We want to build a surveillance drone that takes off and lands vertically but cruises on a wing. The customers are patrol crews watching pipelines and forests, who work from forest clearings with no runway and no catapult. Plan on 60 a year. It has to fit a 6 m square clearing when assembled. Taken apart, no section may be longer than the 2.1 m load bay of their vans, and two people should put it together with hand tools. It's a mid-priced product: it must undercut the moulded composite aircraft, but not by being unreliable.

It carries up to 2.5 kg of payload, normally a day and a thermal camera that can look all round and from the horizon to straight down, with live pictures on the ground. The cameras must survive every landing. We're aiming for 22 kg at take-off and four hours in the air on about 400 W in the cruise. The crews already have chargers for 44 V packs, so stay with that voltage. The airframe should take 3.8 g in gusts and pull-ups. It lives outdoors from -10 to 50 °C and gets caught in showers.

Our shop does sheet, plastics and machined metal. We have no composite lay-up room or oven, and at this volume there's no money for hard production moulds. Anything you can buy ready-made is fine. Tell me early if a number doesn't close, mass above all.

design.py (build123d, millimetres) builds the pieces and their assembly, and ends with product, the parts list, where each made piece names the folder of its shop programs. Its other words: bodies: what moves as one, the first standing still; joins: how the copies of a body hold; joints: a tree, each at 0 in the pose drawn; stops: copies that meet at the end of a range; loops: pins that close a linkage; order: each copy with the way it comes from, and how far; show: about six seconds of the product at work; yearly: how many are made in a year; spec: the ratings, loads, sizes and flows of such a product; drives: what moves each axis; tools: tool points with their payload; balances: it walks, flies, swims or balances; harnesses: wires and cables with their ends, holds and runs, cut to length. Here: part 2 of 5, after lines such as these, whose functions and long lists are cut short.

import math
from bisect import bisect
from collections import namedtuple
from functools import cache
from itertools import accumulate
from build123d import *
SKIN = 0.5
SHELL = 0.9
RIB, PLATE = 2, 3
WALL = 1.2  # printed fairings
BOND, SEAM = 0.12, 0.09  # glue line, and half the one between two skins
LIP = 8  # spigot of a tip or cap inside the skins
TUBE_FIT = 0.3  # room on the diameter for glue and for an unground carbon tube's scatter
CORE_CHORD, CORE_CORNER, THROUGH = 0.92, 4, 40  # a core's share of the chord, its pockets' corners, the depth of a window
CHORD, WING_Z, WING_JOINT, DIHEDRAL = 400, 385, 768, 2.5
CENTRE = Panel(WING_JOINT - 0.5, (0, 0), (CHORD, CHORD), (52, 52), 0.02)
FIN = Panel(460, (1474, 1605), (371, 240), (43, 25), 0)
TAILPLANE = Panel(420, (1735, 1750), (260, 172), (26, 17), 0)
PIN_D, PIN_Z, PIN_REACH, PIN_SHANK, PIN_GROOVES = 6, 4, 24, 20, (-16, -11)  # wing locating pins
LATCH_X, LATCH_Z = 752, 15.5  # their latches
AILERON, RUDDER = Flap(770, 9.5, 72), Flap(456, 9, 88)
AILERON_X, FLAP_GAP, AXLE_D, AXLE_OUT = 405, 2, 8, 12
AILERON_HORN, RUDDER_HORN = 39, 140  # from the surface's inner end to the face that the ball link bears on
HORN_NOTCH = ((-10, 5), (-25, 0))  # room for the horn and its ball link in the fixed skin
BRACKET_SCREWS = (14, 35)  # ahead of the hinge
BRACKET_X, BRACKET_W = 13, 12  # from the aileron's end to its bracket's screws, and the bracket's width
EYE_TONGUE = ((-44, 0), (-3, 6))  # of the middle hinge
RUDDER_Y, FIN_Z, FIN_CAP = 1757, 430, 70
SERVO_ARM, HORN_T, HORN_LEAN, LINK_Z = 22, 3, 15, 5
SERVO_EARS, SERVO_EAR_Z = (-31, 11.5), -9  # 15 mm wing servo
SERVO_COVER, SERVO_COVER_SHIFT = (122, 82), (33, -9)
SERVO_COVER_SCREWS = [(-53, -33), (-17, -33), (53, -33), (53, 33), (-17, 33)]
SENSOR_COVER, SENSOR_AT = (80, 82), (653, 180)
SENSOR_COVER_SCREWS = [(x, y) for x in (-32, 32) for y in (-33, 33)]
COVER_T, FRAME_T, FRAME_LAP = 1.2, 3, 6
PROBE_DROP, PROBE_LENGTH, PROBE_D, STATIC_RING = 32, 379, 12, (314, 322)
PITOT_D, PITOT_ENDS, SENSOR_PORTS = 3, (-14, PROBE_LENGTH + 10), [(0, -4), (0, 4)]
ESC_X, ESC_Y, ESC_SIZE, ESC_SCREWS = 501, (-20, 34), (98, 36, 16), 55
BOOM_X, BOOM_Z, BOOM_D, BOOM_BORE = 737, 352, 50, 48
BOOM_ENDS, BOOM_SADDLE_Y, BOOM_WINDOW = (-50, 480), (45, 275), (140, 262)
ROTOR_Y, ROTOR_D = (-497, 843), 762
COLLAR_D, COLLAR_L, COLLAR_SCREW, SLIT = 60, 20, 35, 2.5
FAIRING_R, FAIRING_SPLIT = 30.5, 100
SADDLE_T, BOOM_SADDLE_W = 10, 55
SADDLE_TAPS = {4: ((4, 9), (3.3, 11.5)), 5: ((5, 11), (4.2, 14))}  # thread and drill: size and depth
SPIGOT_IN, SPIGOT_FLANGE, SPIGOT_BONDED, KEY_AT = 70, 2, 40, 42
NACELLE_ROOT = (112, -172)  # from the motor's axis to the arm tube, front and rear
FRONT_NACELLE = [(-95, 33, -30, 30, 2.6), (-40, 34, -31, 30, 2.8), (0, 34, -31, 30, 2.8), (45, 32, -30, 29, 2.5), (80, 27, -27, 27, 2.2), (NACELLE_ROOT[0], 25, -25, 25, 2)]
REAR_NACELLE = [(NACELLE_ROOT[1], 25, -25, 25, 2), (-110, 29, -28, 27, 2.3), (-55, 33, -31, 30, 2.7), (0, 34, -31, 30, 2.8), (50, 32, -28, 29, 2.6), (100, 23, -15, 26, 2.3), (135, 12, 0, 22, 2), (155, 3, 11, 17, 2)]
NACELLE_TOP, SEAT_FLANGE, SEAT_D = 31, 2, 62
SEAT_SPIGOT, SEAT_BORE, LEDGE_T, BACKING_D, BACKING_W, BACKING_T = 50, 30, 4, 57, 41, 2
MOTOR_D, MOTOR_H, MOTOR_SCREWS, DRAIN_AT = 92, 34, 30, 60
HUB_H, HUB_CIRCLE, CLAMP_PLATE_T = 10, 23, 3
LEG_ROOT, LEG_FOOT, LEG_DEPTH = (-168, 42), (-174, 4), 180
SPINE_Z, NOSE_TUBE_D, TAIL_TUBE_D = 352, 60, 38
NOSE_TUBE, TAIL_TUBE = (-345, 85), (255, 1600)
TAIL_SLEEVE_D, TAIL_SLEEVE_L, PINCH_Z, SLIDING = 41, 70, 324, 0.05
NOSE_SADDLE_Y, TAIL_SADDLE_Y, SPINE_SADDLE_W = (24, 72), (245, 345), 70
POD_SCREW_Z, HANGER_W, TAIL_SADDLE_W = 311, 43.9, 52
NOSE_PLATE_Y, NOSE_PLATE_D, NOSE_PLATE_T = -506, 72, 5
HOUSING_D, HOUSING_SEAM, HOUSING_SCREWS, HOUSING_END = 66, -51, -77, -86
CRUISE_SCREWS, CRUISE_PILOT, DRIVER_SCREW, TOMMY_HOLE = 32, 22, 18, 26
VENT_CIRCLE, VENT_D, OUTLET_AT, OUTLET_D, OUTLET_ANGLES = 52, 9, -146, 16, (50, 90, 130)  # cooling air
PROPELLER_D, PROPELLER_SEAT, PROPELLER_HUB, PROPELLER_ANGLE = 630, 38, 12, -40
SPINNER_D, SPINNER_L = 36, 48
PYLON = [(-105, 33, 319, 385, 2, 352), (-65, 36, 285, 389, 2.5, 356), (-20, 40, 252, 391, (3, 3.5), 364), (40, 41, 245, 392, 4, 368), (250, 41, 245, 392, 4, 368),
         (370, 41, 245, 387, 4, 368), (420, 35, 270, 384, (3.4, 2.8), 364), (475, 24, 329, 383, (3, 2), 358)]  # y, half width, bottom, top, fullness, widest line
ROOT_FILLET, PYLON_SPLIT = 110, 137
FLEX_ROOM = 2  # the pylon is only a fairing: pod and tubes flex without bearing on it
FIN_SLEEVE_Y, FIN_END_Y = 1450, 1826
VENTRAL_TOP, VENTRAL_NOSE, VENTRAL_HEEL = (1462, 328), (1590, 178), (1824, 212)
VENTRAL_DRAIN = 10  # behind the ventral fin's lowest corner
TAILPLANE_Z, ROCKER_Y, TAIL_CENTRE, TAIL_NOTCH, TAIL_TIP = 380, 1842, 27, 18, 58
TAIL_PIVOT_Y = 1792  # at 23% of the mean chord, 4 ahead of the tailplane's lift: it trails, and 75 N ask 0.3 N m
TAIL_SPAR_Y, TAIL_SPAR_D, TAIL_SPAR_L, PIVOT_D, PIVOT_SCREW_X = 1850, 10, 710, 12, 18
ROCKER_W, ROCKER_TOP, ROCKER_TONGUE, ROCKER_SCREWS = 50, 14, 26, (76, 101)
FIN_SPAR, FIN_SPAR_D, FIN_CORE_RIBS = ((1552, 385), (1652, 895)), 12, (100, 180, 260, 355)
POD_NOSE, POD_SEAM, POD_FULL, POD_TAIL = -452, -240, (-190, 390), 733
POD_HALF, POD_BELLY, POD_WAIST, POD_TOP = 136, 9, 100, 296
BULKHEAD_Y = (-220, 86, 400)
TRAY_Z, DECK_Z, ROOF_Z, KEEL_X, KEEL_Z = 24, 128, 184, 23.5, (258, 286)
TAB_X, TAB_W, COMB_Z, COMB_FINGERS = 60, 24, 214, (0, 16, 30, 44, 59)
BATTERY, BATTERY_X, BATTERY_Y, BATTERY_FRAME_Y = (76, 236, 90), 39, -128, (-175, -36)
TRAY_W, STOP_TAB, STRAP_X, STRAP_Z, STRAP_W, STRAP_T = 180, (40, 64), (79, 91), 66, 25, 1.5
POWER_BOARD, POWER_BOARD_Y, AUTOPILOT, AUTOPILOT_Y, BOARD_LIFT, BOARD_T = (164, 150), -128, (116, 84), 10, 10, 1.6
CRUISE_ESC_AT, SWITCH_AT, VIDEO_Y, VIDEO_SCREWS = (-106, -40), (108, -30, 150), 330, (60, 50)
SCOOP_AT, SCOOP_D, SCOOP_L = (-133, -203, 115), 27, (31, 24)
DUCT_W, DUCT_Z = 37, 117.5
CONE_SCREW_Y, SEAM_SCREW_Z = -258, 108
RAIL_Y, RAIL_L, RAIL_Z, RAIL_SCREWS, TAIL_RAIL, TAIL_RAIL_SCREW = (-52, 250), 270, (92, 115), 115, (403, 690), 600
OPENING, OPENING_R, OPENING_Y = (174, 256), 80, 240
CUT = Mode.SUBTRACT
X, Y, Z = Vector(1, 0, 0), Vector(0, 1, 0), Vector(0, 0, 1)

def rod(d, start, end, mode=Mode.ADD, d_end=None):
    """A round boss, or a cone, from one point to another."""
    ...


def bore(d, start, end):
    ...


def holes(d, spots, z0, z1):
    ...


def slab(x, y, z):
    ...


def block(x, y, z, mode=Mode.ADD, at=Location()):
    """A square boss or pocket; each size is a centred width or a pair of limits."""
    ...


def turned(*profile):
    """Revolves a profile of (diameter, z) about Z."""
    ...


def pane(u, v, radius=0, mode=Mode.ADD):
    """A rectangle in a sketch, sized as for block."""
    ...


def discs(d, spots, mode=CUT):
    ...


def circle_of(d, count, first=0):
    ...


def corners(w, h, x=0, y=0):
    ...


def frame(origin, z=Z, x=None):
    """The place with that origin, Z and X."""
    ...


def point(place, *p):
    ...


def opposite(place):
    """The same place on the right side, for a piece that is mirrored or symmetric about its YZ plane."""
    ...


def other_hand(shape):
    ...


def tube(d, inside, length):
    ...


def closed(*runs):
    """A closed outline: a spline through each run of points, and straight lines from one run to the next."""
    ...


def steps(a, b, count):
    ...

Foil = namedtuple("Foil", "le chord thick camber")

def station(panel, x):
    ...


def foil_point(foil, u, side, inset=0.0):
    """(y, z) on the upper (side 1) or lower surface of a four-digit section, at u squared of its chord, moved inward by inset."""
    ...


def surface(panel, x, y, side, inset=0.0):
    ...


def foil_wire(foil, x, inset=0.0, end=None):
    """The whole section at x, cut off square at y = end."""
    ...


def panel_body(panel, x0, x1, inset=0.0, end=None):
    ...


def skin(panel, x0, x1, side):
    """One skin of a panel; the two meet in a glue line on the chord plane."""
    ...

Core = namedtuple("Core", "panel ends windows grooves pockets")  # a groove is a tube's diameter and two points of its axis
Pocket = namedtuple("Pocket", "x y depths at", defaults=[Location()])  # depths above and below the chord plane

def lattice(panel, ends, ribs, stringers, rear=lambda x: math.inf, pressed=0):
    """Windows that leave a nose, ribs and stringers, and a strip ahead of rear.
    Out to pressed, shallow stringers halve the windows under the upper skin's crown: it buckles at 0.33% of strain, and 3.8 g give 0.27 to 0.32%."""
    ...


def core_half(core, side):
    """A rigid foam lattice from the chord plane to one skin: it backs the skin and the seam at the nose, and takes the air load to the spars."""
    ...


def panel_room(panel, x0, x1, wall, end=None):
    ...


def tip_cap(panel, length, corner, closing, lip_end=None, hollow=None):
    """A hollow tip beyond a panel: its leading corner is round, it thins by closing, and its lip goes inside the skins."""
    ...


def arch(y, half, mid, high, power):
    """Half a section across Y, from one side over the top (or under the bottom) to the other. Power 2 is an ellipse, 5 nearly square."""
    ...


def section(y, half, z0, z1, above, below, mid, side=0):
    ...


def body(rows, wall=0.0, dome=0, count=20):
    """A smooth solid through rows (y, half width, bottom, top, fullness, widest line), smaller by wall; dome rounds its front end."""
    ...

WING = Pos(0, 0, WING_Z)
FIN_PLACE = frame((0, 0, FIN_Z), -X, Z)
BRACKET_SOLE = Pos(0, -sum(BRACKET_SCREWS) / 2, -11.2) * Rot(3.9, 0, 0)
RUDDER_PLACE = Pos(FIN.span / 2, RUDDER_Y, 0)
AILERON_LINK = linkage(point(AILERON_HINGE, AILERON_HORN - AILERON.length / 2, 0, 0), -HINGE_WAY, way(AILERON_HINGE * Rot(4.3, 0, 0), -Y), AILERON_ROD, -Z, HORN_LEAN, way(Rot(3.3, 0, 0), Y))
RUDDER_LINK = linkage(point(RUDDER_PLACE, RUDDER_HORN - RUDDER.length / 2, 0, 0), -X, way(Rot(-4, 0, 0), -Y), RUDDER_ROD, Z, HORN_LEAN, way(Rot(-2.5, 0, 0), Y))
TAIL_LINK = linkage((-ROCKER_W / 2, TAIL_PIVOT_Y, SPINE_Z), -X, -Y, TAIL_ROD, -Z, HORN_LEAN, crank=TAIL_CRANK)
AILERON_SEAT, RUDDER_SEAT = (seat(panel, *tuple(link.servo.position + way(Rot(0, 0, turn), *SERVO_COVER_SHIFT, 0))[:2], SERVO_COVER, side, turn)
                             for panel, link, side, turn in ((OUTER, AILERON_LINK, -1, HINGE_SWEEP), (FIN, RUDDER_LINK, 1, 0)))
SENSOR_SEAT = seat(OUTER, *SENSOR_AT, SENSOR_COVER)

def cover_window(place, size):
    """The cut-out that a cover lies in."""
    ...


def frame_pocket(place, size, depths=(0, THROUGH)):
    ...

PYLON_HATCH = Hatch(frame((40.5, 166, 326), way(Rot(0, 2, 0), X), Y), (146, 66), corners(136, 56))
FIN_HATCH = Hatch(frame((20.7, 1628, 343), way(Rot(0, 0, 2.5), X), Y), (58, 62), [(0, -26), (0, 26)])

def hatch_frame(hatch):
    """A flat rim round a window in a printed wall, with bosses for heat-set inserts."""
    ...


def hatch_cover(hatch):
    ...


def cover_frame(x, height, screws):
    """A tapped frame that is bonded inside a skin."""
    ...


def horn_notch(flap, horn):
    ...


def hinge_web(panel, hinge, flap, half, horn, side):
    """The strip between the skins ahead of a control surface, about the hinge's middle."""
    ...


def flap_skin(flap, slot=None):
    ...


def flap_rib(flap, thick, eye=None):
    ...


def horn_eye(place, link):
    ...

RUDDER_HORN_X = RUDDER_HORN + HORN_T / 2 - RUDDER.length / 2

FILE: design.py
def make_hinge_bracket():
    """Goes in with the aileron before the upper skin closes the wing, and is bonded to the side of its rib."""
    with BuildPart() as part:
        block(BRACKET_W, (-18, 18), (0, 8), at=BRACKET_SOLE)
        block(BRACKET_W, (-28, 0), (-6, 4))
        rod(12, (0.3 - BRACKET_X, 0, 0), (BRACKET_X - 0.3, 0, 0))
        bore(AXLE_D + 0.25, (-20, 0, 0), (20, 0, 0))
        for y in BRACKET_SCREWS:
            bore(2.3, *(point(BRACKET_SOLE, 0, sum(BRACKET_SCREWS) / 2 - y, z) for z in (-1, 20)))
    return part.part


def make_hinge_eye():
    """The middle hinge: it makes the aileron bend with the wing."""
    with BuildPart() as part:
        with BuildSketch(Plane.YZ):
            pane(*EYE_TONGUE)
            Circle(7)
            discs(AXLE_D + 0.25, [(0, 0)])
        extrude(amount=PLATE / 2, both=True)
    return part.part


def make_servo_frame():
    return cover_frame((-SERVO_COVER[0] / 2, SERVO_COVER[0] / 2), SERVO_COVER[1], SERVO_COVER_SCREWS)


def make_sensor_frame():
    return cover_frame((-SENSOR_COVER[0] / 2, SENSOR_COVER[0] / 2), SENSOR_COVER[1], SENSOR_COVER_SCREWS)


def servo_cover(servo, screws):
    """A cover with two posts for the servo's ears and a slot for its arm."""
    with BuildPart() as part:
        for y, reach in zip(SERVO_EARS, ((-4.5, 3.2), (-3.2, 4.5))):
            block(20, (y + reach[0], y + reach[1]), (SERVO_EAR_Z - 8, SERVO_EAR_Z), at=servo)
            bore(1.7, point(servo, 0, y, SERVO_EAR_Z), point(servo, 0, y, SERVO_EAR_Z - 8))
        block(200, 200, (-0.5, 15), Mode.INTERSECT)
        arm = point(servo, 0, -2, LINK_Z - 1.5)
        with BuildSketch():
            pane(*SERVO_COVER, 6)
            pane((arm.X - 3.5, arm.X + 3.5), (arm.Y - 18, arm.Y + 14), 3, CUT)
            discs(3.4, screws)
        extrude(amount=-COVER_T)
    return part.part


def make_left_servo_cover():
    return servo_cover(AILERON_SEAT.inverse() * AILERON_LINK.servo, SERVO_COVER_SCREWS)


def make_right_servo_cover():
    return other_hand(make_left_servo_cover())


def make_compass_cover():
    with BuildPart() as part:
        with BuildSketch():
            pane(*SENSOR_COVER, 6)
            discs(3.4, SENSOR_COVER_SCREWS)
        extrude(amount=-COVER_T)
    return part.part


PROBE = frame(point(SENSOR_SEAT, 0, 0, -PROBE_DROP) - Y * 12, -Y)


def make_probe_mast():
    """The cover that carries the air-data probe. Static pressure comes along the probe's tube and total pressure along the line inside it; each rises to a nipple of the airspeed sensor."""
    along = lambda z: point(SENSOR_SEAT.inverse() * PROBE, 0, 0, z)
    with BuildPart() as part:
        add(make_compass_cover())
        rod(24, (0, 0, -COVER_T), (0, 0, -PROBE_DROP), d_end=12)
        rod(17, along(-20), along(20))
        rod(17, along(-20), along(-28), d_end=7)
        with BuildSketch():
            pane(68, 54, 6)
            pane(52, 70, 6)
        extrude(amount=FRAME_T)  # stiffens the cover inside its frame
        for x, y in SENSOR_PORTS:
            rod(4.5, (x, y, 0), (x, y, FRAME_T + 5))
        bore(PROBE_D + TUBE_FIT, along(0), along(21))
        bore(7, along(-9.5), along(1))
        bore(PITOT_D + TUBE_FIT, along(-18), along(0))
        holes(2.5, SENSOR_PORTS, -PROBE_DROP, FRAME_T + 5)
    return part.part


def make_probe_tube():
    return tube(PROBE_D, PROBE_D - 2, STATIC_RING[0])


def make_static_ring():
    length, spigot = STATIC_RING[1] - STATIC_RING[0], PROBE_D - 2.1
    with BuildPart() as part:
        turned((7, -10), (spigot - 0.6, -10), (spigot, -9.7), (spigot, 0), (PROBE_D, 0), (PROBE_D, length), (spigot, length), (spigot, length + 9.7), (spigot - 0.6, length + 10), (7, length + 10))
        for x, y in circle_of(PROBE_D, 4):
            bore(1, (0, 0, length / 2), (x, y, length / 2))  # static ports; the lowest also drains the tube
    return part.part


def make_probe_head_tube():
    return tube(PROBE_D, PROBE_D - 2, PROBE_LENGTH - STATIC_RING[1])


def make_pitot_line():
    return tube(PITOT_D, PITOT_D - 1, PITOT_ENDS[1] - PITOT_ENDS[0])


def make_probe_tip():
    with BuildPart() as part:
        turned((PITOT_D + 0.1, -8), (PROBE_D - 2.7, -8), (PROBE_D - 2.1, -7.7), (PROBE_D - 2.1, 0), (PROBE_D, 0), (PROBE_D, 12), (5, 24), (PITOT_D + 0.1, 24))
    return part.part


# ---------------------------------------------------------------- booms and lift arms

def make_boom_tube():
    with BuildPart() as part:
        rod(BOOM_D, (0, BOOM_ENDS[0], 0), (0, BOOM_ENDS[1], 0))
        bore(BOOM_BORE, (0, BOOM_ENDS[0], 0), (0, BOOM_ENDS[1], 0))
        with BuildSketch():
            pane(28, BOOM_WINDOW, 10)  # motor wires
            for y in BOOM_ENDS:  # each slit is wide where the collar squeezes it, and fits the arm's key only at its closed end
                pane(3.2, (y - KEY_AT - 3, y + KEY_AT + 3), 1.55)
                Polygon(*[(side * x, y + side * v) for side in (1, -1) for x, v in ((1.6, 4 - KEY_AT), (2.5, 14 - KEY_AT), (2.5, KEY_AT - 14), (1.6, KEY_AT - 4))], align=None)
        extrude(amount=BOOM_D, mode=CUT)
    return part.part


def saddle(d, width, top, shoulder, lug=None):
    """A ring round a tube, hung from a block between two ribs; lug (width, depth) reaches down from it."""
    with BuildSketch(Plane.XZ) as outline:
        Circle(d / 2 + 2.2)
        pane(width, (shoulder, top))
        make_hull()
        if lug:
            pane(lug[0], (-lug[1], top), 2)
            fillet([v for v in outline.vertices() if abs(abs(v.X) - lug[0] / 2) < 0.01 and 3 - lug[1] < v.Y < shoulder], 3.5)
        Circle(d / 2, mode=CUT)
        if d < width / 1.5:
            pane(36, (d / 2 + 5, top - 4), 5, CUT)
    extrude(outline.sketch, SADDLE_T / 2, both=True)


def side_taps(width, z, sides=(1, -1), size=4):
    for side in sides:
        for d, depth in SADDLE_TAPS[size]:
            bore(d, (side * width / 2, 0, z), (side * (width / 2 - depth), 0, z))


def make_boom_saddle():
    rise, latch = WING_Z - BOOM_Z, [(LATCH_X - BOOM_X, 0)]
    with BuildPart() as part:
        saddle(BOOM_D + TUBE_FIT, BOOM_SADDLE_W, rise + LATCH_Z, rise - 5)
        side_taps(BOOM_SADDLE_W, rise + PIN_Z, [-1])
        bore(PIN_D + 0.1, (BOOM_SADDLE_W / 2, 0, rise + PIN_Z), (4, 0, rise + PIN_Z))
        holes(6, latch, rise + LATCH_Z - 10, rise + LATCH_Z)  # M6
        holes(5, latch, rise + PIN_Z, rise + LATCH_Z)
    return part.part


def make_arm_collar():
    with BuildPart() as part:
        with BuildSketch(Plane.XZ) as outline:
            Circle(COLLAR_D / 2)
            pane((0, COLLAR_SCREW + 5), 16, 2)
            fillet([v for v in outline.vertices() if abs(abs(v.Y) - 8) < 0.01 and v.X < COLLAR_D / 2], 3.5)
            Circle(BOOM_D / 2, mode=CUT)
            pane((0, 60), SLIT, mode=CUT)
        extrude(amount=COLLAR_L / 2, both=True)
        bore(4, (COLLAR_SCREW, 0, -20), (COLLAR_SCREW, 0, 0))  # M4
        bore(4.5, (COLLAR_SCREW, 0, 0), (COLLAR_SCREW, 0, 20))
    return part.part


def fairing_section(y, wall, start, end):
    """Round at the collars; under the wing it rises straight on the outer side and blends into the skin on the inner one."""
    ease = lambda t: (lambda s: s * s * (3 - 2 * s))(min(max(t, 0), 1))
    grown = min(ease((y - start) / (32 - start)), ease((end - y) / (end - 345)))
    r = FAIRING_R - wall
    under = WING_Z - BOOM_Z + surface(CENTRE, 0, min(max(y, 30), 380), -1).Z
    around = lambda angles: [(r * math.cos(math.radians(a)), r * math.sin(math.radians(a))) for a in angles]
    plain = around(steps(80, -260, 17))
    blended = [(r, z) for z in steps(under + 14, 0, 4)[:-1]] + around(steps(0, -140, 7))
    blended += [(wall - u, under + wall * k / 5 - drop * (under + 19) / 33) for k, (u, drop) in enumerate(((30, 24), (33.5, 14), (39, 6), (47, 0.5), (55, -2.5), (63, -5)))]
    return closed([(a + (c - a) * grown, y, b + (d - b) * grown) for (a, b), (c, d) in zip(plain, blended)])


@cache
def wing_room():
    """The centre wing with a glue line round it."""
    return WING * panel_body(CENTRE, -200, 200, -BOND - 0.05)


def trailing_edge_room(z):
    block(400, (CHORD - 1, CHORD + 0.3), (z - 0.9, z + 60), CUT)


@cache
def boom_fairing():
    front, rear = BOOM_ENDS[0] + COLLAR_L + 0.5, BOOM_ENDS[1] - COLLAR_L - 0.5
    under = [(-100, y, z + WING_Z - BOOM_Z) for y, z in (foil_point(station(CENTRE, 0), u, -1, -BOND - 0.05) for u in steps(0, 1, 18))]
    with BuildPart() as part:
        add(Solid.make_loft([fairing_section(y, 0, -30, 455) for y in steps(front, rear, 28)]))
        add(Solid.make_loft([fairing_section(y, WALL + 0.1, 0, 400) for y in steps(front, rear, 28)[2:-2]]), mode=CUT)
        add(Solid.extrude(Face(closed(under, [(-100, under[-1][1], 90)], [(-100, under[0][1], 90)])), X * 200), mode=CUT)
        trailing_edge_room(WING_Z - BOOM_Z)
        bore(BOOM_D + 0.3, (0, front - 1, 0), (0, rear + 1, 0))
        for y in BOOM_ENDS:
            bore(BOOM_D + 6, (0, y - KEY_AT - 3, 0), (0, y + KEY_AT + 3, 0))  # leaves the slit ends free
    return part.part


def half_of(shape, y):
    with BuildPart() as part:
        add(shape)
        block(600, y, 2000, Mode.INTERSECT)
    return part.part


@cache
def make_left_front_fairing():  # in two lengths for the printer
    return half_of(boom_fairing(), (-200, FAIRING_SPLIT))


@cache
def make_left_rear_fairing():
    return half_of(boom_fairing(), (FAIRING_SPLIT, 600))


def make_right_front_fairing():
    return other_hand(make_left_front_fairing())


def make_right_rear_fairing():
    return other_hand(make_left_rear_fairing())


def make_arm_spigot():
    d, end = BOOM_BORE - 0.2, SPIGOT_FLANGE + SPIGOT_BONDED
    with BuildPart() as part:
        turned((45, -SPIGOT_IN), (d - 1, -SPIGOT_IN), (d, 1 - SPIGOT_IN), (d, 0), (BOOM_D, 0), (BOOM_D, SPIGOT_FLANGE), (d, SPIGOT_FLANGE), (d, end - 1), (d - 1, end), (45, end),
               (45, 5 - KEY_AT), (38, 3 - KEY_AT), (38, -3 - KEY_AT), (45, -5 - KEY_AT))  # a rib inside holds the key
        bore(3.1, (0, 15, -KEY_AT), (0, 30, -KEY_AT))
    return part.part


ARM_TUBES = [abs(y + root - end) - SPIGOT_FLANGE for y, root, end in zip(ROTOR_Y, NACELLE_ROOT, BOOM_ENDS)]


def make_front_arm_tube():
    return tube(BOOM_D, BOOM_BORE, ARM_TUBES[0])


def make_rear_arm_tube():
    return tube(BOOM_D, BOOM_BORE, ARM_TUBES[1])


def nacelle(outside, room, root):
    """Bonded to its tube in a jig that holds the motor's seat square to the arm's key."""
    inward = math.copysign(1, root)
    with BuildPart() as part:
        add(outside)
        add(room, mode=CUT)
        rod(BOOM_BORE - 0.2, (0, root - inward * 2, 0), (0, root + inward * SPIGOT_BONDED, 0))
        bore(BOOM_BORE - 5, (0, root - inward * 12, 0), (0, root + inward * SPIGOT_BONDED, 0))
        rod(SEAT_D, (0, 0, 12), (0, 0, NACELLE_TOP))
        bore(BACKING_D + 1, (0, 0, 0), (0, 0, NACELLE_TOP - LEDGE_T))
        bore(SEAT_SPIGOT + 0.2, (0, 0, 0), (0, 0, NACELLE_TOP))
        holes(8, corners(MOTOR_SCREWS, MOTOR_SCREWS) + [(0, -inward * DRAIN_AT)], -40, -10)  # ways in for the motor's screws, and a drain
    return part.part


def make_front_nacelle():
    return nacelle(body(FRONT_NACELLE, dome=36, count=28), body([*FRONT_NACELLE[:-1], (NACELLE_ROOT[0] - 4, 25, -25, 25, 2)], 1.8, 36, 28), NACELLE_ROOT[0])


def make_rear_nacelle():
    return nacelle(body(REAR_NACELLE), body([(NACELLE_ROOT[1] + 4, 25, -25, 25, 2), *REAR_NACELLE[1:-1]], 1.8), NACELLE_ROOT[1])


def make_leg():
    """A hollow blade under the rear nacelle."""
    down = frame((0, 0, 0), X, -Z)
    root, foot = (Foil(a, b - a, thick, 0) for (a, b), thick in ((LEG_ROOT, 20), (LEG_FOOT, 13)))
    with BuildPart() as part:
        add(down * Solid.make_loft([foil_wire(root, 18), foil_wire(foot, LEG_DEPTH)], True))
        add(down * Solid.make_loft([foil_wire(foil._replace(le=foil.le + 2, chord=foil.chord - 16, thick=foil.thick - 2.2), x) for foil, x in ((root, 17), (foot, LEG_DEPTH - 4))], True), mode=CUT)
        add(body(REAR_NACELLE, -BOND), mode=CUT)
        bore(4, (0, -110, -LEG_DEPTH - 1), (0, -110, 10 - LEG_DEPTH))  # drain
    return part.part


SEAT_T = SEAT_FLANGE + LEDGE_T


def make_motor_seat():
    with BuildPart() as part:
        turned((SEAT_BORE, 0), (SEAT_D, 0), (SEAT_D, -SEAT_FLANGE), (SEAT_SPIGOT, -SEAT_FLANGE), (SEAT_SPIGOT, 0.5 - SEAT_T), (SEAT_SPIGOT - 1, -SEAT_T), (SEAT_BORE, -SEAT_T))
        holes(4.5, corners(MOTOR_SCREWS, MOTOR_SCREWS), -SEAT_T, 0)
    return part.part


def make_backing_plate():
    """Goes in through the nacelle's neck; the motor's screws trap the nacelle's ledge between it and the seat."""
    with BuildPart() as part:
        with BuildSketch():
            Circle(BACKING_D / 2)
            pane(BACKING_W, BACKING_D + 1, mode=Mode.INTERSECT)
            discs(SEAT_BORE, [(0, 0)])
            discs(4.5, corners(MOTOR_SCREWS, MOTOR_SCREWS))
        extrude(amount=BACKING_T)
    return part.part


def make_lift_motor_stator():
    with BuildPart() as part:
        turned((15.1, 0), (62, 0), (84, 5), (84, 7), (34, 7), (34, 28), (15.1, 28))
        with BuildSketch(Plane.XY.offset(10)):
            Circle(30)
            with PolarLocations(35, 24):
                Rectangle(11.5, 6)  # wound teeth
            Circle(7.55, mode=CUT)
        extrude(amount=17)
        holes(4, corners(MOTOR_SCREWS, MOTOR_SCREWS), 0, 7)
    return part.part


def make_lift_motor_bell():
    with BuildPart() as part:
        turned((0, 1), (15, 1), (15, 28.1), (22, 28.1), (22, 29), (84, 29), (84, 8), (MOTOR_D, 8), (MOTOR_D, 29), (84, 32), (40, MOTOR_H), (10, MOTOR_H), (10, MOTOR_H + 4), (0, MOTOR_H + 4))
        holes(16, circle_of(62, 8), 29, MOTOR_H)
        holes(3, circle_of(HUB_CIRCLE, 4, 45), MOTOR_H - 6, MOTOR_H)
    return part.part


def propeller(diameter, pitch, widest, hub, height, hole, screws=()):
    """Two twisted blades that pull toward +Z when they turn anticlockwise about it."""
    sections = []
    for share, width, thick in ((0.02, 0.4, 0.3), (0.09, 0.45, 0.24), (0.18, 0.8, 0.14), (0.3, 1, 0.11), (0.45, 0.95, 0.1), (0.6, 0.8, 0.09), (0.75, 0.62, 0.09), (0.88, 0.44, 0.09), (1, 0.2, 0.1)):
        r, chord = share * diameter / 2, width * widest
        angle = math.degrees(math.atan(pitch / (2 * math.pi * max(r, 0.14 * diameter)))) * min(1, (share - 0.02) / 0.16)
        sections.append(Pos(0, 0, height / 2) * Rot(angle, 0, 0) * Rot(0, 0, 180) * foil_wire(Foil(-0.42 * chord, chord, thick * chord, 0.03), -r))
    blade = Solid.make_loft(sections)
    with BuildPart() as part:
        add([blade, Rot(0, 0, 180) * blade])
        bore(hub - 1, (0, 0, -10), (0, 0, height + 10))
        rod(hub, (0, 0, 0), (0, 0, height))
        holes(hole, [(0, 0)], 0, height)
        holes(3.2, screws, 0, height)
    return part.part


@cache
def make_lift_propeller_ccw():
    return propeller(ROTOR_D, 267, 66, 42, HUB_H, 10.05, circle_of(HUB_CIRCLE, 4, 45))


def make_lift_propeller_cw():
    return other_hand(make_lift_propeller_ccw())


def make_hub_clamp_plate():
    with BuildPart() as part:
        with BuildSketch():
            Circle(18)
            discs(3.4, circle_of(HUB_CIRCLE, 4, 45))
            discs(8, [(0, 0)])
        extrude(amount=CLAMP_PLATE_T)
    return part.part


# ---------------------------------------------------------------- spine and cruise drive

def spine_saddle(d, hanger=False, tail=False):
    rise = WING_Z - SPINE_Z
    lug = (HANGER_W, SPINE_Z - POD_SCREW_Z + 8) if hanger else (TAIL_SADDLE_W, 22) if tail else None
    with BuildPart() as part:
        saddle(d, SPINE_SADDLE_W, rise + 9, rise - 5, lug)
        side_taps(SPINE_SADDLE_W, rise + PIN_Z)
        if hanger:
            side_taps(HANGER_W, POD_SCREW_Z - SPINE_Z, size=5)
        if tail:
            bore(4.2, X * -TAIL_SADDLE_W / 2, X * TAIL_SADDLE_W / 2)
    return part.part


def make_nose_saddle():
    return spine_saddle(NOSE_TUBE_D + TUBE_FIT)


def make_front_hanger_saddle():
    return spine_saddle(NOSE_TUBE_D + TUBE_FIT, hanger=True)


def make_tail_saddle():
    return spine_saddle(TAIL_TUBE_D, tail=True)


TAIL_SCREWS = TAIL_SADDLE_Y[0] - TAIL_TUBE[0]


def make_tail_spigot():
    """Bonded in the tail tube in one jig with the fin root; two screws through the saddle hold it in and set the fin upright."""
    d, front, inside = TAIL_TUBE_D - SLIDING, 2 * TAIL_SCREWS, TAIL_TUBE_D - 2.2
    with BuildPart() as part:
        turned((30, front), (d - 2, front), (d, front + 1), (d, 0), (inside, 0), (inside, SPIGOT_BONDED - 0.5), (inside - 1, SPIGOT_BONDED), (33, SPIGOT_BONDED), (33, 0), (28, -3), (28, front + 1))
        bore(4, (-d, 0, TAIL_SCREWS), (d, 0, TAIL_SCREWS))  # M4
    return part.part


def make_rear_hanger_saddle():
    """Slit through its lug, so that a screw draws it shut on the tail's sleeve."""
    z = PINCH_Z - SPINE_Z
    with BuildPart() as part:
        add(spine_saddle(TAIL_SLEEVE_D, hanger=True))
        block(SLIT, 2 * SADDLE_T, (-100, 0), CUT)
        bore(4.5, (0, 0, z), (HANGER_W, 0, z))
        bore(4, (0, 0, z), (-16, 0, z))  # M4
        bore(3.3, (0, 0, z), (-HANGER_W, 0, z))
    return part.part


def make_tail_sleeve():
    """Spreads the saddle's force along the thin tail tube."""
    d, inside, end = TAIL_SLEEVE_D - SLIDING, TAIL_TUBE_D + TUBE_FIT, TAIL_SLEEVE_L / 2
    with BuildPart() as part:
        turned((inside, -end), (d - 1, -end), (d, 3 - end), (d, end - 3), (d - 1, end), (inside, end))
    return part.part


def make_nose_tube():
    return tube(NOSE_TUBE_D, NOSE_TUBE_D - 2, NOSE_TUBE[1] - NOSE_TUBE[0])


def make_tail_tube():
    return tube(TAIL_TUBE_D, TAIL_TUBE_D - 2, TAIL_TUBE[1] - TAIL_TUBE[0])


def root_fillet(edge, aft, thick, z):
    """The web that rounds the corner between the wing's edge and the pylon."""
    reach = 20 + ROOT_FILLET
    with BuildSketch(Plane.XY.offset(z)) as outline:
        pane(2 * reach - 36, (edge - aft * 14, edge + aft * 74))
        discs(2 * ROOT_FILLET, [(side * reach, edge + aft * ROOT_FILLET) for side in (1, -1)])
    extrude(outline.sketch, -thick)


@cache
def pylon():
    with BuildPart() as part:
        add(body(PYLON, count=30))
        root_fillet(0, -1, 13, WING_Z)
        root_fillet(CHORD, 1, 4, WING_Z - 0.2)
        hollow = body([(-80, 34, 300, 387, 2.3, 354), *PYLON[1:-1], (452, 27, 303, 378, 2.2, 355)], WALL + 0.2, count=30)
        deck, glue_lands = slab(200, (364, 500), (WING_Z - 6, 450)), [slab(x, (110, 380), (362, 450)) for x in ((37, 50), (-50, -37))]
        add(hollow - deck - glue_lands, mode=CUT)
        add(wing_room(), mode=CUT)
        block(400, (12, CHORD), (WING_Z, 450), CUT)
        trailing_edge_room(WING_Z)
        block(400, (FAIRING_SPLIT, PYLON_SPLIT), (WING_Z + surface(CENTRE, 0, FAIRING_SPLIT, -1).Z - 0.5, 450), CUT)  # the front length slides past the wing's lowest line
        add(pod_half(1, -FLEX_ROOM), mode=CUT)
        bore(NOSE_TUBE_D + FLEX_ROOM, (0, -200, SPINE_Z), (0, NOSE_TUBE[1], SPINE_Z))
        bore(TAIL_SLEEVE_D + 1, (0, TAIL_SADDLE_Y[1], SPINE_Z), (0, 600, SPINE_Z))
        block(SPINE_SADDLE_W + 0.6, (NOSE_SADDLE_Y[0] - 6, TAIL_SADDLE_Y[1] + 6), (SPINE_Z, 450), CUT)
        for x, y, z in ((-60, NOSE_SADDLE_Y[1], POD_SCREW_Z), (-60, TAIL_SADDLE_Y[1], POD_SCREW_Z), (-60, TAIL_SADDLE_Y[0], SPINE_Z)):
            bore(10, (x, y, z), (60, y, z))  # ways in for the pod's screws and the tail's
        bore(9, (0, TAIL_SADDLE_Y[1], PINCH_Z), (60, TAIL_SADDLE_Y[1], PINCH_Z))
        hatch_frame(PYLON_HATCH)
    return part.part


def make_front_pylon():  # in two lengths for the printer
    return half_of(pylon(), (-200, PYLON_SPLIT))


def make_rear_pylon():
    return half_of(pylon(), (PYLON_SPLIT, 600))


def make_pylon_hatch():
    """Over the plugs that part the pod from the wing and the tail."""
    return hatch_cover(PYLON_HATCH)


TUBE_END = NOSE_PLATE_Y - NOSE_TUBE[0]  # the cruise drive's Z runs forward from the nose plate's face


def radial_holes(d):
    for x, y in circle_of(HOUSING_D + 2, 4):
        bore(d, (x * 0.7, y * 0.7, HOUSING_SCREWS), (x, y, HOUSING_SCREWS))


OUTLETS = [Rot(0, 0, angle) * frame((NOSE_TUBE_D / 2, 0, OUTLET_AT), X) for angle in OUTLET_ANGLES]


def make_nose_sleeve():
    """Leads the cooling air along the motor's can, and lets it out on top behind it."""
    d, spigot, front = HOUSING_D - 3.06, NOSE_TUBE_D - 2.2, HOUSING_END + 16
    with BuildPart() as part:
        turned((55, TUBE_END - 22), (spigot - 1, TUBE_END - 22), (spigot, TUBE_END - 21), (spigot, TUBE_END), (NOSE_TUBE_D, TUBE_END), (NOSE_TUBE_D, HOUSING_END - 4), (d, HOUSING_END),
               (d, front - 0.5), (d - 1, front), (57, front), (57, TUBE_END + 4), (55, TUBE_END + 2))
        radial_holes(3)  # M3
        for place in OUTLETS:
            bore(OUTLET_D, point(place, 0, 0, 1), point(place, 0, 0, -5))
    return part.part


MOTOR_FACE_HOLES = [(4.5, circle_of(CRUISE_SCREWS, 4, 45)), (VENT_D, circle_of(VENT_CIRCLE, 8))]


def motor_face_holes(z0, z1):
    for d, spots in MOTOR_FACE_HOLES:
        holes(d, spots, z0, z1)


def make_motor_housing():
    front = -NOSE_PLATE_T
    seam = [(HOUSING_D, HOUSING_SEAM + 1), (HOUSING_D - 0.8, HOUSING_SEAM + 1), (HOUSING_D - 0.8, HOUSING_SEAM - 1), (HOUSING_D, HOUSING_SEAM - 1)]
    with BuildPart() as part:
        turned((CRUISE_PILOT, front), (HOUSING_D, front), *seam, (HOUSING_D, HOUSING_END), (HOUSING_D - 3, HOUSING_END), (HOUSING_D - 3, front - 2), (CRUISE_PILOT, front - 2))
        motor_face_holes(front - 2, front)
        radial_holes(3.4)
    return part.part


def make_nose_plate():
    with BuildPart() as part:
        turned((CRUISE_PILOT, 0), (NOSE_PLATE_D - 3, 0), (NOSE_PLATE_D, -1.5), (NOSE_PLATE_D, -NOSE_PLATE_T), (CRUISE_PILOT, -NOSE_PLATE_T))
        motor_face_holes(-NOSE_PLATE_T, 0)
    return part.part


def make_cruise_motor():
    face = -NOSE_PLATE_T - 2
    with BuildPart() as part:
        turned((10.1, -1), (CRUISE_PILOT - 0.05, -1), (CRUISE_PILOT - 0.05, face), (42, face), (42, -48), (39, -48), (39, -135), (0, -135), (0, -25), (10.1, -25))
        with BuildSketch(Plane.XY.offset(-52)):
            with PolarLocations(21, 24):
                Rectangle(5, 1)  # fins
        extrude(amount=-80)
        holes(4, circle_of(CRUISE_SCREWS, 4, 45), face - 8, face)
    return part.part

def make_cruise_motor_shaft():
    with BuildPart() as part:
        turned((0, -24.9), (10, -24.9), (10, 5), (8, 5), (8, 64), (0, 64))
        block((3.2, 5), 10, (10, 26), CUT)  # flat for the set screw
    return part.part


def make_propeller_driver():
    with BuildPart() as part:
        turned((8, 5), (21, 5), (22, 5.5), (22, PROPELLER_SEAT - 11), (SPINNER_D, PROPELLER_SEAT - 4), (SPINNER_D, PROPELLER_SEAT), (8, PROPELLER_SEAT))
        bore(4, (0, 0, DRIVER_SCREW), (12, 0, DRIVER_SCREW))  # M4
    return part.part


def make_cruise_propeller():
    return propeller(PROPELLER_D, 420, 44, SPINNER_D, PROPELLER_HUB, 8.05)


def make_spinner():
    with BuildPart() as part:
        with BuildSketch(Plane.XZ):
            with BuildLine():
                Polyline((2, SPINNER_L), (0, SPINNER_L), (0, 0), (SPINNER_D / 2, 0), (SPINNER_D / 2, 10))
                TangentArc((SPINNER_D / 2, 10), (2, SPINNER_L), tangent=(0, 1))
            make_face()
        revolve(axis=Axis.Z)
        holes(8, [(0, 0)], 0, 17)  # M8
        holes(6.8, [(0, 0)], 0, 21)
        bore(4, (-20, 0, TOMMY_HOLE), (20, 0, TOMMY_HOLE))  # tommy bar
    return part.part


# ---------------------------------------------------------------- tail

FIN_SPAR_ENDS = [Vector(0, y, z) for y, z in FIN_SPAR]
FIN_SPAR_WAY = (FIN_SPAR_ENDS[1] - FIN_SPAR_ENDS[0]).normalized()
FIN_WEB_Y = RUDDER_Y - RUDDER.nose - 2 - RIB  # the web's front face


def fin_root_body(inset):
    top = station(FIN, 0)
    waist = top._replace(le=VENTRAL_TOP[0], chord=top.le + top.chord - VENTRAL_TOP[0])
    heel = Vector(0, *VENTRAL_HEEL) - Vector(0, *VENTRAL_NOSE)
    sole = frame(Vector(0, *VENTRAL_NOSE) + Z * 3 * inset, -X, X.cross(heel))
    return Solid.make_loft([sole * foil_wire(Foil(2 * inset, heel.length - 20 * inset, 12 - 2 * inset, 0), 0, 0, heel.length - 12 - 20 * inset),
                            FIN_PLACE * foil_wire(waist, VENTRAL_TOP[1] - FIN_Z, inset, FIN_END_Y - 2 * inset),
                            FIN_PLACE * foil_wire(top, -1.5 * inset, inset, FIN_END_Y - 2 * inset)], True)


def make_fin_root():
    """The ventral fin, with sockets for the tail tube, the fin's spar, the tailplane's servo and its pivot fitting."""
    axis = lambda y: (0, y, SPINE_Z)
    servo = TAIL_LINK.servo
    with BuildPart() as part:
        add(fin_root_body(0))
        rod(36, axis(1690), axis(FIN_END_Y + 0.5), d_end=22)
        add(fin_root_body(0.9), mode=CUT)
        rod(33, axis(1694), axis(FIN_END_Y - 2), CUT, 19.6)
        rod(PIVOT_D + 8, (-15, TAIL_PIVOT_Y, SPINE_Z), (15, TAIL_PIVOT_Y, SPINE_Z))
        rod(TAIL_TUBE_D + 3.4, axis(FIN_SLEEVE_Y), axis(TAIL_TUBE[1] + 2))
        block(42, (1555, 1595), (SPINE_Z - 3, SPINE_Z + 3))  # ties the socket to both walls
        add(FIN_PLACE * panel_body(FIN, -1, LIP, SKIN + BOND, FIN_WEB_Y - BOND))
        add(FIN_PLACE * panel_room(FIN, 0, LIP + 1, 2, FIN_WEB_Y - 2), mode=CUT)
        rod(FIN_SPAR_D + 4, FIN_SPAR_ENDS[0] - FIN_SPAR_WAY * 18, FIN_SPAR_ENDS[0] + FIN_SPAR_WAY * 54)
        bore(FIN_SPAR_D + TUBE_FIT, *FIN_SPAR_ENDS)
        block(19, (-37, 17.5), (SERVO_EAR_Z - 8, -2), at=servo)
        for x in ((8, 9.5), (-9.5, -8)):
            add(servo * slab(x, (-26, 17.5), (-45, SERVO_EAR_Z)) & fin_root_body(0.4))  # webs take the pushrod's force to the far wall
        block(16, (-35, 15.5), (SERVO_EAR_Z, 10), CUT, servo)
        block(16, (-28, 8.5), (-31, 0), CUT, servo)
        for y in SERVO_EARS:
            bore(1.7, point(servo, 0, y, SERVO_EAR_Z), point(servo, 0, y, SERVO_EAR_Z - 9))
        rod(13, (0, RUDDER_Y, FIN_Z - 13), (0, RUDDER_Y, FIN_Z + FLAP_GAP - 0.2))
        bore(AXLE_D + 0.25, (0, RUDDER_Y, FIN_Z - 14), (0, RUDDER_Y, FIN_Z + 5))
        holes(22, [(0, 1612)], FIN_Z - 5, FIN_Z + 5)  # the rudder servo's lead
        holes(4, [(0, VENTRAL_NOSE[0] + VENTRAL_DRAIN)], VENTRAL_NOSE[1], VENTRAL_NOSE[1] + 8)  # drain
        hatch_frame(FIN_HATCH)
        bore(TAIL_TUBE_D + TUBE_FIT, axis(FIN_SLEEVE_Y), axis(TAIL_TUBE[1]))
        bore(TAIL_TUBE_D - 3, axis(FIN_SLEEVE_Y), axis(TAIL_TUBE[1] + 3))
        bore(PIVOT_D + 0.2, (-20, TAIL_PIVOT_Y, SPINE_Z), (20, TAIL_PIVOT_Y, SPINE_Z))
    return part.part


def make_fin_hatch():
    """Over the plug of the tailplane's servo."""
    return hatch_cover(FIN_HATCH)


def fin_skin(side):
    with BuildPart() as part:
        skin(FIN, BOND, FIN.span - BOND, side)
        block(2000, (RUDDER_Y - 7, 2000), 100, CUT)
        if side > 0:
            cover_window(RUDDER_SEAT, SERVO_COVER)
            with BuildSketch(Plane(RUDDER_PLACE)):
                pane(horn_notch(RUDDER, RUDDER_HORN), HORN_NOTCH[1], 2.5)
            extrude(amount=40, mode=CUT)
    return part.part


def make_right_fin_skin():
    return fin_skin(1)


def make_left_fin_skin():
    return fin_skin(-1)


def make_fin_spar():
    return tube(FIN_SPAR_D, FIN_SPAR_D - 2, round((FIN_SPAR_ENDS[1] - FIN_SPAR_ENDS[0]).length))


def fin_core():
    ends = (LIP + 2, FIN.span - LIP - BOND)
    return Core(FIN, ends, lattice(FIN, ends, FIN_CORE_RIBS, (1516, 1558, 1600, 1648, 1696), lambda x: FIN_WEB_Y), [(FIN_SPAR_D, *(point(FIN_PLACE.inverse(), end) for end in FIN_SPAR_ENDS))],
                [Pocket((0, FIN.span), (FIN_WEB_Y - BOND, FIN_END_Y + 5), (THROUGH, THROUGH)), frame_pocket(RUDDER_SEAT, SERVO_COVER, (THROUGH, 6)), Pocket((0, 130), (1606, 1628), (4, 4))])


def make_right_fin_core():
    return core_half(fin_core(), 1)


def make_left_fin_core():
    return core_half(fin_core(), -1)


def make_fin_web():
    return hinge_web(FIN, RUDDER_PLACE, RUDDER, FIN.span / 2 - BOND, RUDDER_HORN, 1)


def make_fin_cap():
    top = point(FIN_PLACE.inverse(), FIN_SPAR_ENDS[1])
    with BuildPart() as part:
        tip_cap(FIN, FIN_CAP, 60, 0.8, FIN_WEB_Y - BOND)
        block((FIN.span - LIP, FIN.span + 2), (top.Y - 11, top.Y + 9), 20.6)
        with BuildSketch(Plane.YZ.offset(FIN.span - LIP)):
            pane((top.Y - 9.2, top.Y + 6.2), FIN_SPAR_D + 0.2, FIN_SPAR_D / 2)
        extrude(amount=LIP + 3, mode=CUT)
        rod(15, (FIN.span - FLAP_GAP + 0.2, RUDDER_Y, 0), (FIN.span + 13, RUDDER_Y, 0))
        bore(AXLE_D + 0.25, (FIN.span - 5, RUDDER_Y, 0), (FIN.span + 14, RUDDER_Y, 0))
    return part.part


def make_rudder_servo_cover():
    return servo_cover(RUDDER_SEAT.inverse() * RUDDER_LINK.servo, [(-x, y) for x, y in SERVO_COVER_SCREWS])


def make_right_rudder_skin():
    return flap_skin(RUDDER, RUDDER_HORN_X)


def make_left_rudder_skin():
    return flap_skin(RUDDER)


def make_rudder_rib():
    return flap_rib(RUDDER, RIB)


def make_rudder_horn():
    return flap_rib(RUDDER, HORN_T, horn_eye(RUDDER_PLACE, RUDDER_LINK))


def make_rudder_axle():
    return tube(AXLE_D, AXLE_D - 2, RUDDER.length + 2 * AXLE_OUT)


def make_pivot_fitting():
    half = ROCKER_W / 2 - HORN_T - 0.3
    with BuildPart() as part:
        turned((4.02, -half), (PIVOT_D - 1, -half), (PIVOT_D, 0.5 - half), (PIVOT_D, half - 0.5), (PIVOT_D - 1, half), (4.02, half))
        bore(3, (0, 0, PIVOT_SCREW_X), (0, -PIVOT_D, PIVOT_SCREW_X))  # M3, locks the pin
    return part.part


ROCKER_EYE = tuple(TAIL_LINK.balls[1].position - Vector(0, TAIL_PIVOT_Y, SPINE_Z))[1:]
ROCKER_BASE = (ROCKER_Y - TAIL_PIVOT_Y, ROCKER_SCREWS[1] + 9)
ROCKER_CHEEK = ROCKER_SCREWS[0] + 8


def rocker_cheek(horn):
    """A cheek of the rocker below its bend. It reaches forward to the pivot, where the right one runs on as the horn."""
    top, front = ROCKER_TOP - 2 * HORN_T, ROCKER_BASE[0]
    with BuildSketch(mode=Mode.PRIVATE) as cheek:
        Polygon((ROCKER_CHEEK, top), (front, top), (front - 3, top - 3), (0, 5.5), (0, -5.5), (front, -9), (ROCKER_CHEEK, -4), align=None)
        Circle(6.5)
        if horn:
            Polygon((-6, 0), (ROCKER_EYE[0] - 4, ROCKER_EYE[1]), (ROCKER_EYE[0] + 4, ROCKER_EYE[1] - 1), (14, 0), align=None)
            discs(9, [ROCKER_EYE], Mode.ADD)
    return cheek.sketch


def make_tailplane_rocker():
    bend = ROCKER_TOP - 2 * HORN_T
    with BuildPart() as part:
        with BuildSketch(Plane.XZ.offset(-ROCKER_CHEEK)):
            pane(ROCKER_W, (-20, ROCKER_TOP), 2 * HORN_T)
            pane(ROCKER_W - 2 * HORN_T, (-20, ROCKER_TOP - HORN_T), HORN_T, CUT)
            pane(100, (-30, bend), mode=CUT)
        extrude(amount=ROCKER_CHEEK - ROCKER_BASE[0])
        with BuildSketch(Plane.XY.offset(ROCKER_TOP)):
            pane(ROCKER_TONGUE, ROCKER_BASE, 6)
        extrude(amount=-HORN_T)
        for side in (1, -1):
            extrude(Plane.YZ.offset(side * ROCKER_W / 2) * rocker_cheek(side < 0), HORN_T, dir=X * -side)
        bore(4.05, (-30, 0, 0), (30, 0, 0))
        bore(3, (-30, *ROCKER_EYE), (0, *ROCKER_EYE))  # M3
        holes(3, [(0, ROCKER_SCREWS[0])], 0, 20)  # M3
        holes(3.4, [(0, ROCKER_SCREWS[1])], 0, 20)
    return part.part


def make_tailplane_centre():
    """Joins the two halves, and straddles the fin with its notch."""
    sole = SPINE_Z + ROCKER_TOP - TAILPLANE_Z
    with BuildPart() as part:
        add(panel_body(TAILPLANE, 0, TAIL_CENTRE))
        add(panel_body(TAILPLANE, TAIL_CENTRE - 1, TAIL_CENTRE + LIP, SKIN + BOND))
        add(panel_room(TAILPLANE, TAIL_NOTCH + 1.5, TAIL_CENTRE + LIP + 1, 2, TAIL_SPAR_Y - 9), mode=CUT)
        add(panel_room(TAILPLANE, 5, TAIL_CENTRE + LIP + 1, 2) & slab(200, (TAIL_SPAR_Y + 9, 2100), 100), mode=CUT)
        mirror(about=Plane.YZ)
        block(ROCKER_TONGUE, (ROCKER_Y, TAIL_PIVOT_Y + ROCKER_BASE[1]), (sole, -8))
        block(2 * TAIL_NOTCH, (1700, ROCKER_Y), 100, CUT)
        bore(TAIL_SPAR_D + TUBE_FIT, (-50, TAIL_SPAR_Y, 0), (50, TAIL_SPAR_Y, 0))
        front, rear = ((0, TAIL_PIVOT_Y + y) for y in ROCKER_SCREWS)
        holes(3.4, [front], -20, 20)
        holes(6.5, [front], sole + 5, 20)
        holes(4, [rear], sole, sole + 7)  # heat-set insert
    return part.part


@cache
def make_tailplane_skin_a():
    """Upper left and lower right."""
    with BuildPart() as part:
        skin(TAILPLANE, TAIL_CENTRE + BOND, TAILPLANE.span - BOND, 1)
    return part.part


def make_tailplane_skin_b():
    return other_hand(make_tailplane_skin_a())


def make_tailplane_spar():
    return tube(TAIL_SPAR_D, TAIL_SPAR_D - 2, TAIL_SPAR_L)


def tailplane_core():
    ends = (TAIL_CENTRE + LIP + BOND, TAILPLANE.span - LIP - BOND)
    return Core(TAILPLANE, ends, lattice(TAILPLANE, ends, (162, 285), (1776, 1812, TAIL_SPAR_Y, 1892)), [(TAIL_SPAR_D, (0, TAIL_SPAR_Y, 0), (TAILPLANE.span, TAIL_SPAR_Y, 0))], [])


@cache
def make_tailplane_core_a():
    return core_half(tailplane_core(), 1)


def make_tailplane_core_b():
    return other_hand(make_tailplane_core_a())


def make_tailplane_tip():
    with BuildPart() as part:
        tip_cap(TAILPLANE, TAIL_TIP, 50, 0.7)
    return part.part


# ---------------------------------------------------------------- pod

POD_STATIONS = steps(POD_SEAM - 20, POD_TAIL - 4, 36)


def pod_row(y, inset=0.0):
    """The pod's section: an ellipsoid in front, parallel over the bays, an ogive behind."""
    nose = max(POD_FULL[0] - y, 0) / (POD_FULL[0] - POD_NOSE - inset)
    tail = max(y - POD_FULL[1], 0) / (POD_TAIL - POD_FULL[1] - 1.6 * inset)
    full = math.sqrt(1 - nose**2)
    return (y, (POD_HALF - inset) * full * (1 - tail**2), POD_WAIST - (POD_WAIST - POD_BELLY - inset) * full * (1 - tail**3),
            POD_WAIST + (POD_TOP - POD_WAIST - inset) * full * (1 - tail**2), 2, 5 - 2.4 * max(nose, tail) ** 2, POD_WAIST)


@cache
def pod_half(side, inset=0.0):
    """The pod above (side 1) or below its waist, from ahead of the nose cone's seam to the tail."""
    return Solid.make_loft([section(*pod_row(y, inset), side) for y in POD_STATIONS])


def cone_body(inset, end):
    length = POD_FULL[0] - POD_NOSE - inset
    angles = steps(0.03, math.acos((POD_FULL[0] - end) / length), 16)
    return Solid.make_loft([section(*pod_row(POD_FULL[0] - length * math.cos(a), inset)) for a in angles])


def pod_shell(side):
    def wall(y):
        outer, inner = (arch(y, half, waist + side * SEAM, *((top - waist - SEAM, above) if side > 0 else (bottom - waist + SEAM, below)))
                        for _, half, bottom, top, above, below, waist in (pod_row(y), pod_row(y, SHELL)))
        return Wire([outer, Edge.make_line(outer @ 1, inner @ 1), inner, Edge.make_line(inner @ 0, outer @ 0)])
    add(Solid.make_loft([wall(y) for y in POD_STATIONS]))
    block(400, (POD_SEAM + 0.3, POD_TAIL - 6), 800, Mode.INTERSECT)  # the open tip vents the pod


def opening(grow, mode=Mode.ADD):
    pane(OPENING[0] + 2 * grow, (OPENING_Y - OPENING[1] / 2 - grow, OPENING_Y + OPENING[1] / 2 + grow), OPENING_R + grow, mode)


def seam_screws(*stations):
    """Screws square to the pod's sides, just above the waist; left and right at each station."""
    def side(y, z):
        _, half, _, top, *_ = pod_row(y)
        rise = (z - POD_WAIST) / (top - POD_WAIST)
        return Vector(half * (1 - 0.05 * rise) * math.sqrt(1 - rise**2), y, z)
    z = SEAM_SCREW_Z
    left = [frame(side(y, z), (side(y + 1, z) - side(y - 1, z)).cross(side(y, z + 1) - side(y, z - 1))) * Pos(0, 0, 0.15) for y in stations]
    return [place for one in left for place in (one, opposite(one))]


CONE_SCREWS = seam_screws(CONE_SCREW_Y)
SHELL_SCREWS = seam_screws(*(y + end * RAIL_SCREWS for y in RAIL_Y for end in (-1, 1)), TAIL_RAIL_SCREW)


def seam_holes(d, places):
    for place in places:
        bore(d, point(place, 0, 0, 2), point(place, 0, 0, -9))


def seam_lip(y, screws, count):
    """A band inside the shells, with bosses for heat-set inserts."""
    for inset, past, mode in ((0.2, 0, Mode.ADD), (1.8, 1, CUT)):
        add(Solid.make_loft([section(*pod_row(v, SHELL + inset)) for v in steps(y[0] - past, y[1] + past, count)]), mode=mode)
    for place in screws:
        rod(10, point(place, 0, 0, -2), point(place, 0, 0, -7.5))
    seam_holes(4, screws)


def make_belly_shell():
    with BuildPart() as part:
        pod_shell(-1)
        with BuildSketch():
            opening(1.7)
            discs(6, [(x, BULKHEAD_Y[1] + 12) for x in (-64, 64)], Mode.ADD)  # drains
        extrude(amount=40, mode=CUT)
    return part.part


def make_upper_shell():
    with BuildPart() as part:
        pod_shell(1)
        with BuildSketch(Plane.XY.offset(KEEL_Z[0])):
            pane(2 * KEEL_X + 7, (NOSE_SADDLE_Y[1] - 20, TAIL_SADDLE_Y[1] + 20), 4)  # keels and wires rise into the pylon
        extrude(amount=60, mode=CUT)
        bore(20, SWITCH_AT, Vector(SWITCH_AT) + X * 50)  # the arming key
        bore(20, Vector(SCOOP_AT) + X * 10, Vector(SCOOP_AT) - X * 10)  # under the scoop
        seam_holes(3.4, SHELL_SCREWS)  # it lifts off once the pod is unplugged at the pylon's hatch and unscrewed from the spine
    return part.part


def make_air_scoop():
    with BuildPart() as part:
        for wall, mode in ((0, Mode.ADD), (WALL, CUT)):
            with BuildSketch(Plane(SCOOP_AT)) as half:
                Ellipse(SCOOP_D / 2 - wall, SCOOP_L[1] - wall)
                pane((0, SCOOP_D), (0, 100), mode=Mode.INTERSECT)
                pane((0, SCOOP_D / 2 - wall), (-SCOOP_L[0], 0))
            revolve(half.sketch, Axis(SCOOP_AT, Y), mode=mode)
        add(pod_half(1, -BOND), mode=CUT)
    return part.part


DUCT_X = (CRUISE_ESC_AT[0] - DUCT_W / 2, CRUISE_ESC_AT[0] + DUCT_W / 2)


def make_air_duct():
    """A trough under the deck: air from the scoop passes the cruise controller's pins and leaves by the camera bay."""
    _, y, z = SCOOP_AT
    with BuildPart() as part:
        block((DUCT_X[0] - 1, DUCT_X[1] + 1), (y - 13, FRONT_BAY[1] - BOND), (DUCT_Z - 1, DECK_Z - BOND))
        block((-POD_HALF, CRUISE_ESC_AT[0]), (y - 13, y + 13), (z - 13, DECK_Z - BOND))
        block(DUCT_X, (y - 12, FRONT_BAY[1]), (DUCT_Z, DECK_Z), CUT)
        block((-POD_HALF, CRUISE_ESC_AT[0] - 1), (y - 12, y + 12), (z - 12, z + 11.5), CUT)
        add(pod_half(1, SHELL + 0.6), mode=Mode.INTERSECT)
        holes(6.5, CRUISE_ESC_SCREWS, DUCT_Z - 1, DUCT_Z)  # they reach the controller's screws, and let air to the packs
    return part.part


def make_nose_cone():
    with BuildPart() as part:
        add(cone_body(0, POD_SEAM - 0.3))
        add(cone_body(SHELL, POD_SEAM + 5), mode=CUT)
        seam_holes(3.4, CONE_SCREWS)
    return part.part


def make_nose_ring():
    """Bonded inside the belly shell's front edge; the nose cone and the upper shell lap over it."""
    with BuildPart() as part:
        seam_lip((POD_SEAM - 26, POD_SEAM + 16), CONE_SCREWS, 3)
    return part.part


def make_seam_rail():
    with BuildPart() as part:
        seam_lip((-RAIL_L / 2, RAIL_L / 2), seam_screws(-RAIL_SCREWS, RAIL_SCREWS), 3)
        block((0, 200), 2 * RAIL_L, RAIL_Z, Mode.INTERSECT)
    return part.part


def make_tail_rail():
    screws = seam_screws(TAIL_RAIL_SCREW)
    with BuildPart() as part:
        seam_lip(TAIL_RAIL, screws, 10)
        block(400, 2000, RAIL_Z, Mode.INTERSECT)
        rod(5, *(point(place, 0, 0, -5) - Z * 5.5 for place in screws))  # joins the two sides
    return part.part


LIMBER_HOLE = (17, (-5, 16))  # lets water run aft to the drains


def bulkhead(y, decks, windows):
    """A frame across the pod, with slots for the tabs of decks (height, thickness) and notches for the keels."""
    narrow = y + math.copysign(PLATE / 2, y)
    with BuildPart() as part:
        with BuildSketch(Plane.XZ):
            add(Face(Plane.XZ.to_local_coords(section(0, *pod_row(narrow, SHELL + BOND)[1:]))))
            for side in (1, -1):
                pane((side * (KEEL_X - 1.6), side * (KEEL_X + 1.6)), (KEEL_Z[0], 400), mode=CUT)
                for z, thick in decks:
                    pane((side * (TAB_X - TAB_W / 2 - 0.1), side * (TAB_X + TAB_W / 2 + 0.1)), (z - 0.1, z + thick + 0.1), mode=CUT)
            for x, z, *corner in windows:
                pane(x, z, *corner or [8], CUT)
        extrude(amount=PLATE / 2, both=True)
    return part.part


def make_front_bulkhead():
    slots = [((side * STRAP_X[1], side * (STRAP_X[1] + 3)), (STRAP_Z - STRAP_W / 2 - 2, STRAP_Z + STRAP_W / 2 + 2), 1) for side in (1, -1)]
    return bulkhead(BULKHEAD_Y[0], [(DECK_Z, RIB)], [(2 * STRAP_X[0], (TRAY_Z, DECK_Z - 5)), *slots, (196, (DECK_Z + 7, 205)), (140, (213, 250))])


def make_middle_bulkhead():
    return bulkhead(BULKHEAD_Y[1], [(TRAY_Z, PLATE), (DECK_Z, RIB), (ROOF_Z, RIB)], [(140, (ROOF_Z + 8, COMB_Z - 6), 7), (144, (COMB_Z, 248)), (DUCT_X, (DUCT_Z, DECK_Z), 2), LIMBER_HOLE])


def make_cable_comb():
    """Each bundle that crosses the middle bulkhead is tied to a finger."""
    with BuildPart() as part:
        with BuildSketch():
            pane(126, (-5, 3), 1)
            for x in {side * x for x in COMB_FINGERS for side in (1, -1)}:
                pane((x - 2, x + 2), (0, 16))
                pane((x - 3.5, x + 3.5), (15, 18), 1)
        extrude(amount=RIB)
    return part.part


def make_rear_bulkhead():
    return bulkhead(BULKHEAD_Y[2], [(ROOF_Z, RIB)], [(210, (34, ROOF_Z - 14)), (140, (ROOF_Z + 12, 248))])


def deck(width, y, tabs):
    pane(width, y, 2)
    for end in tabs:
        for side in (1, -1):
            pane((side * (TAB_X - TAB_W / 2), side * (TAB_X + TAB_W / 2)), (end - PLATE, end + PLATE))


FRONT_BAY = (BULKHEAD_Y[0] + PLATE / 2, BULKHEAD_Y[1] - PLATE / 2)
CAMERA_BAY = (BULKHEAD_Y[1] + PLATE / 2, BULKHEAD_Y[2] - PLATE / 2)
BATTERY_SIDE, BATTERY_END = BATTERY_X + BATTERY[0] / 2, BATTERY_Y + BATTERY[1] / 2
POWER_BOARD_SCREWS, AUTOPILOT_SCREWS = (corners(w - 10, h - 10) + [(0, side * (h / 2 - 5)) for side in (-1, 1)] for w, h in (POWER_BOARD, AUTOPILOT))
CRUISE_ESC_SCREWS = [(CRUISE_ESC_AT[0], CRUISE_ESC_AT[1] + y) for y in (-ESC_SCREWS, ESC_SCREWS)]
SWITCH_PADS, PRECHARGE_PAD = [(70, y) for y in steps(-3, 39, 3)], (69, 58)
BRANCH_X, BRANCH_SOCKET_Y = (40, 16, -16, -40, -66), 60  # a fuse and a socket for each motor controller
SWITCH_SCREWS = [(SWITCH_AT[0] - 6, SWITCH_AT[1] + y) for y in (-16, 16)]
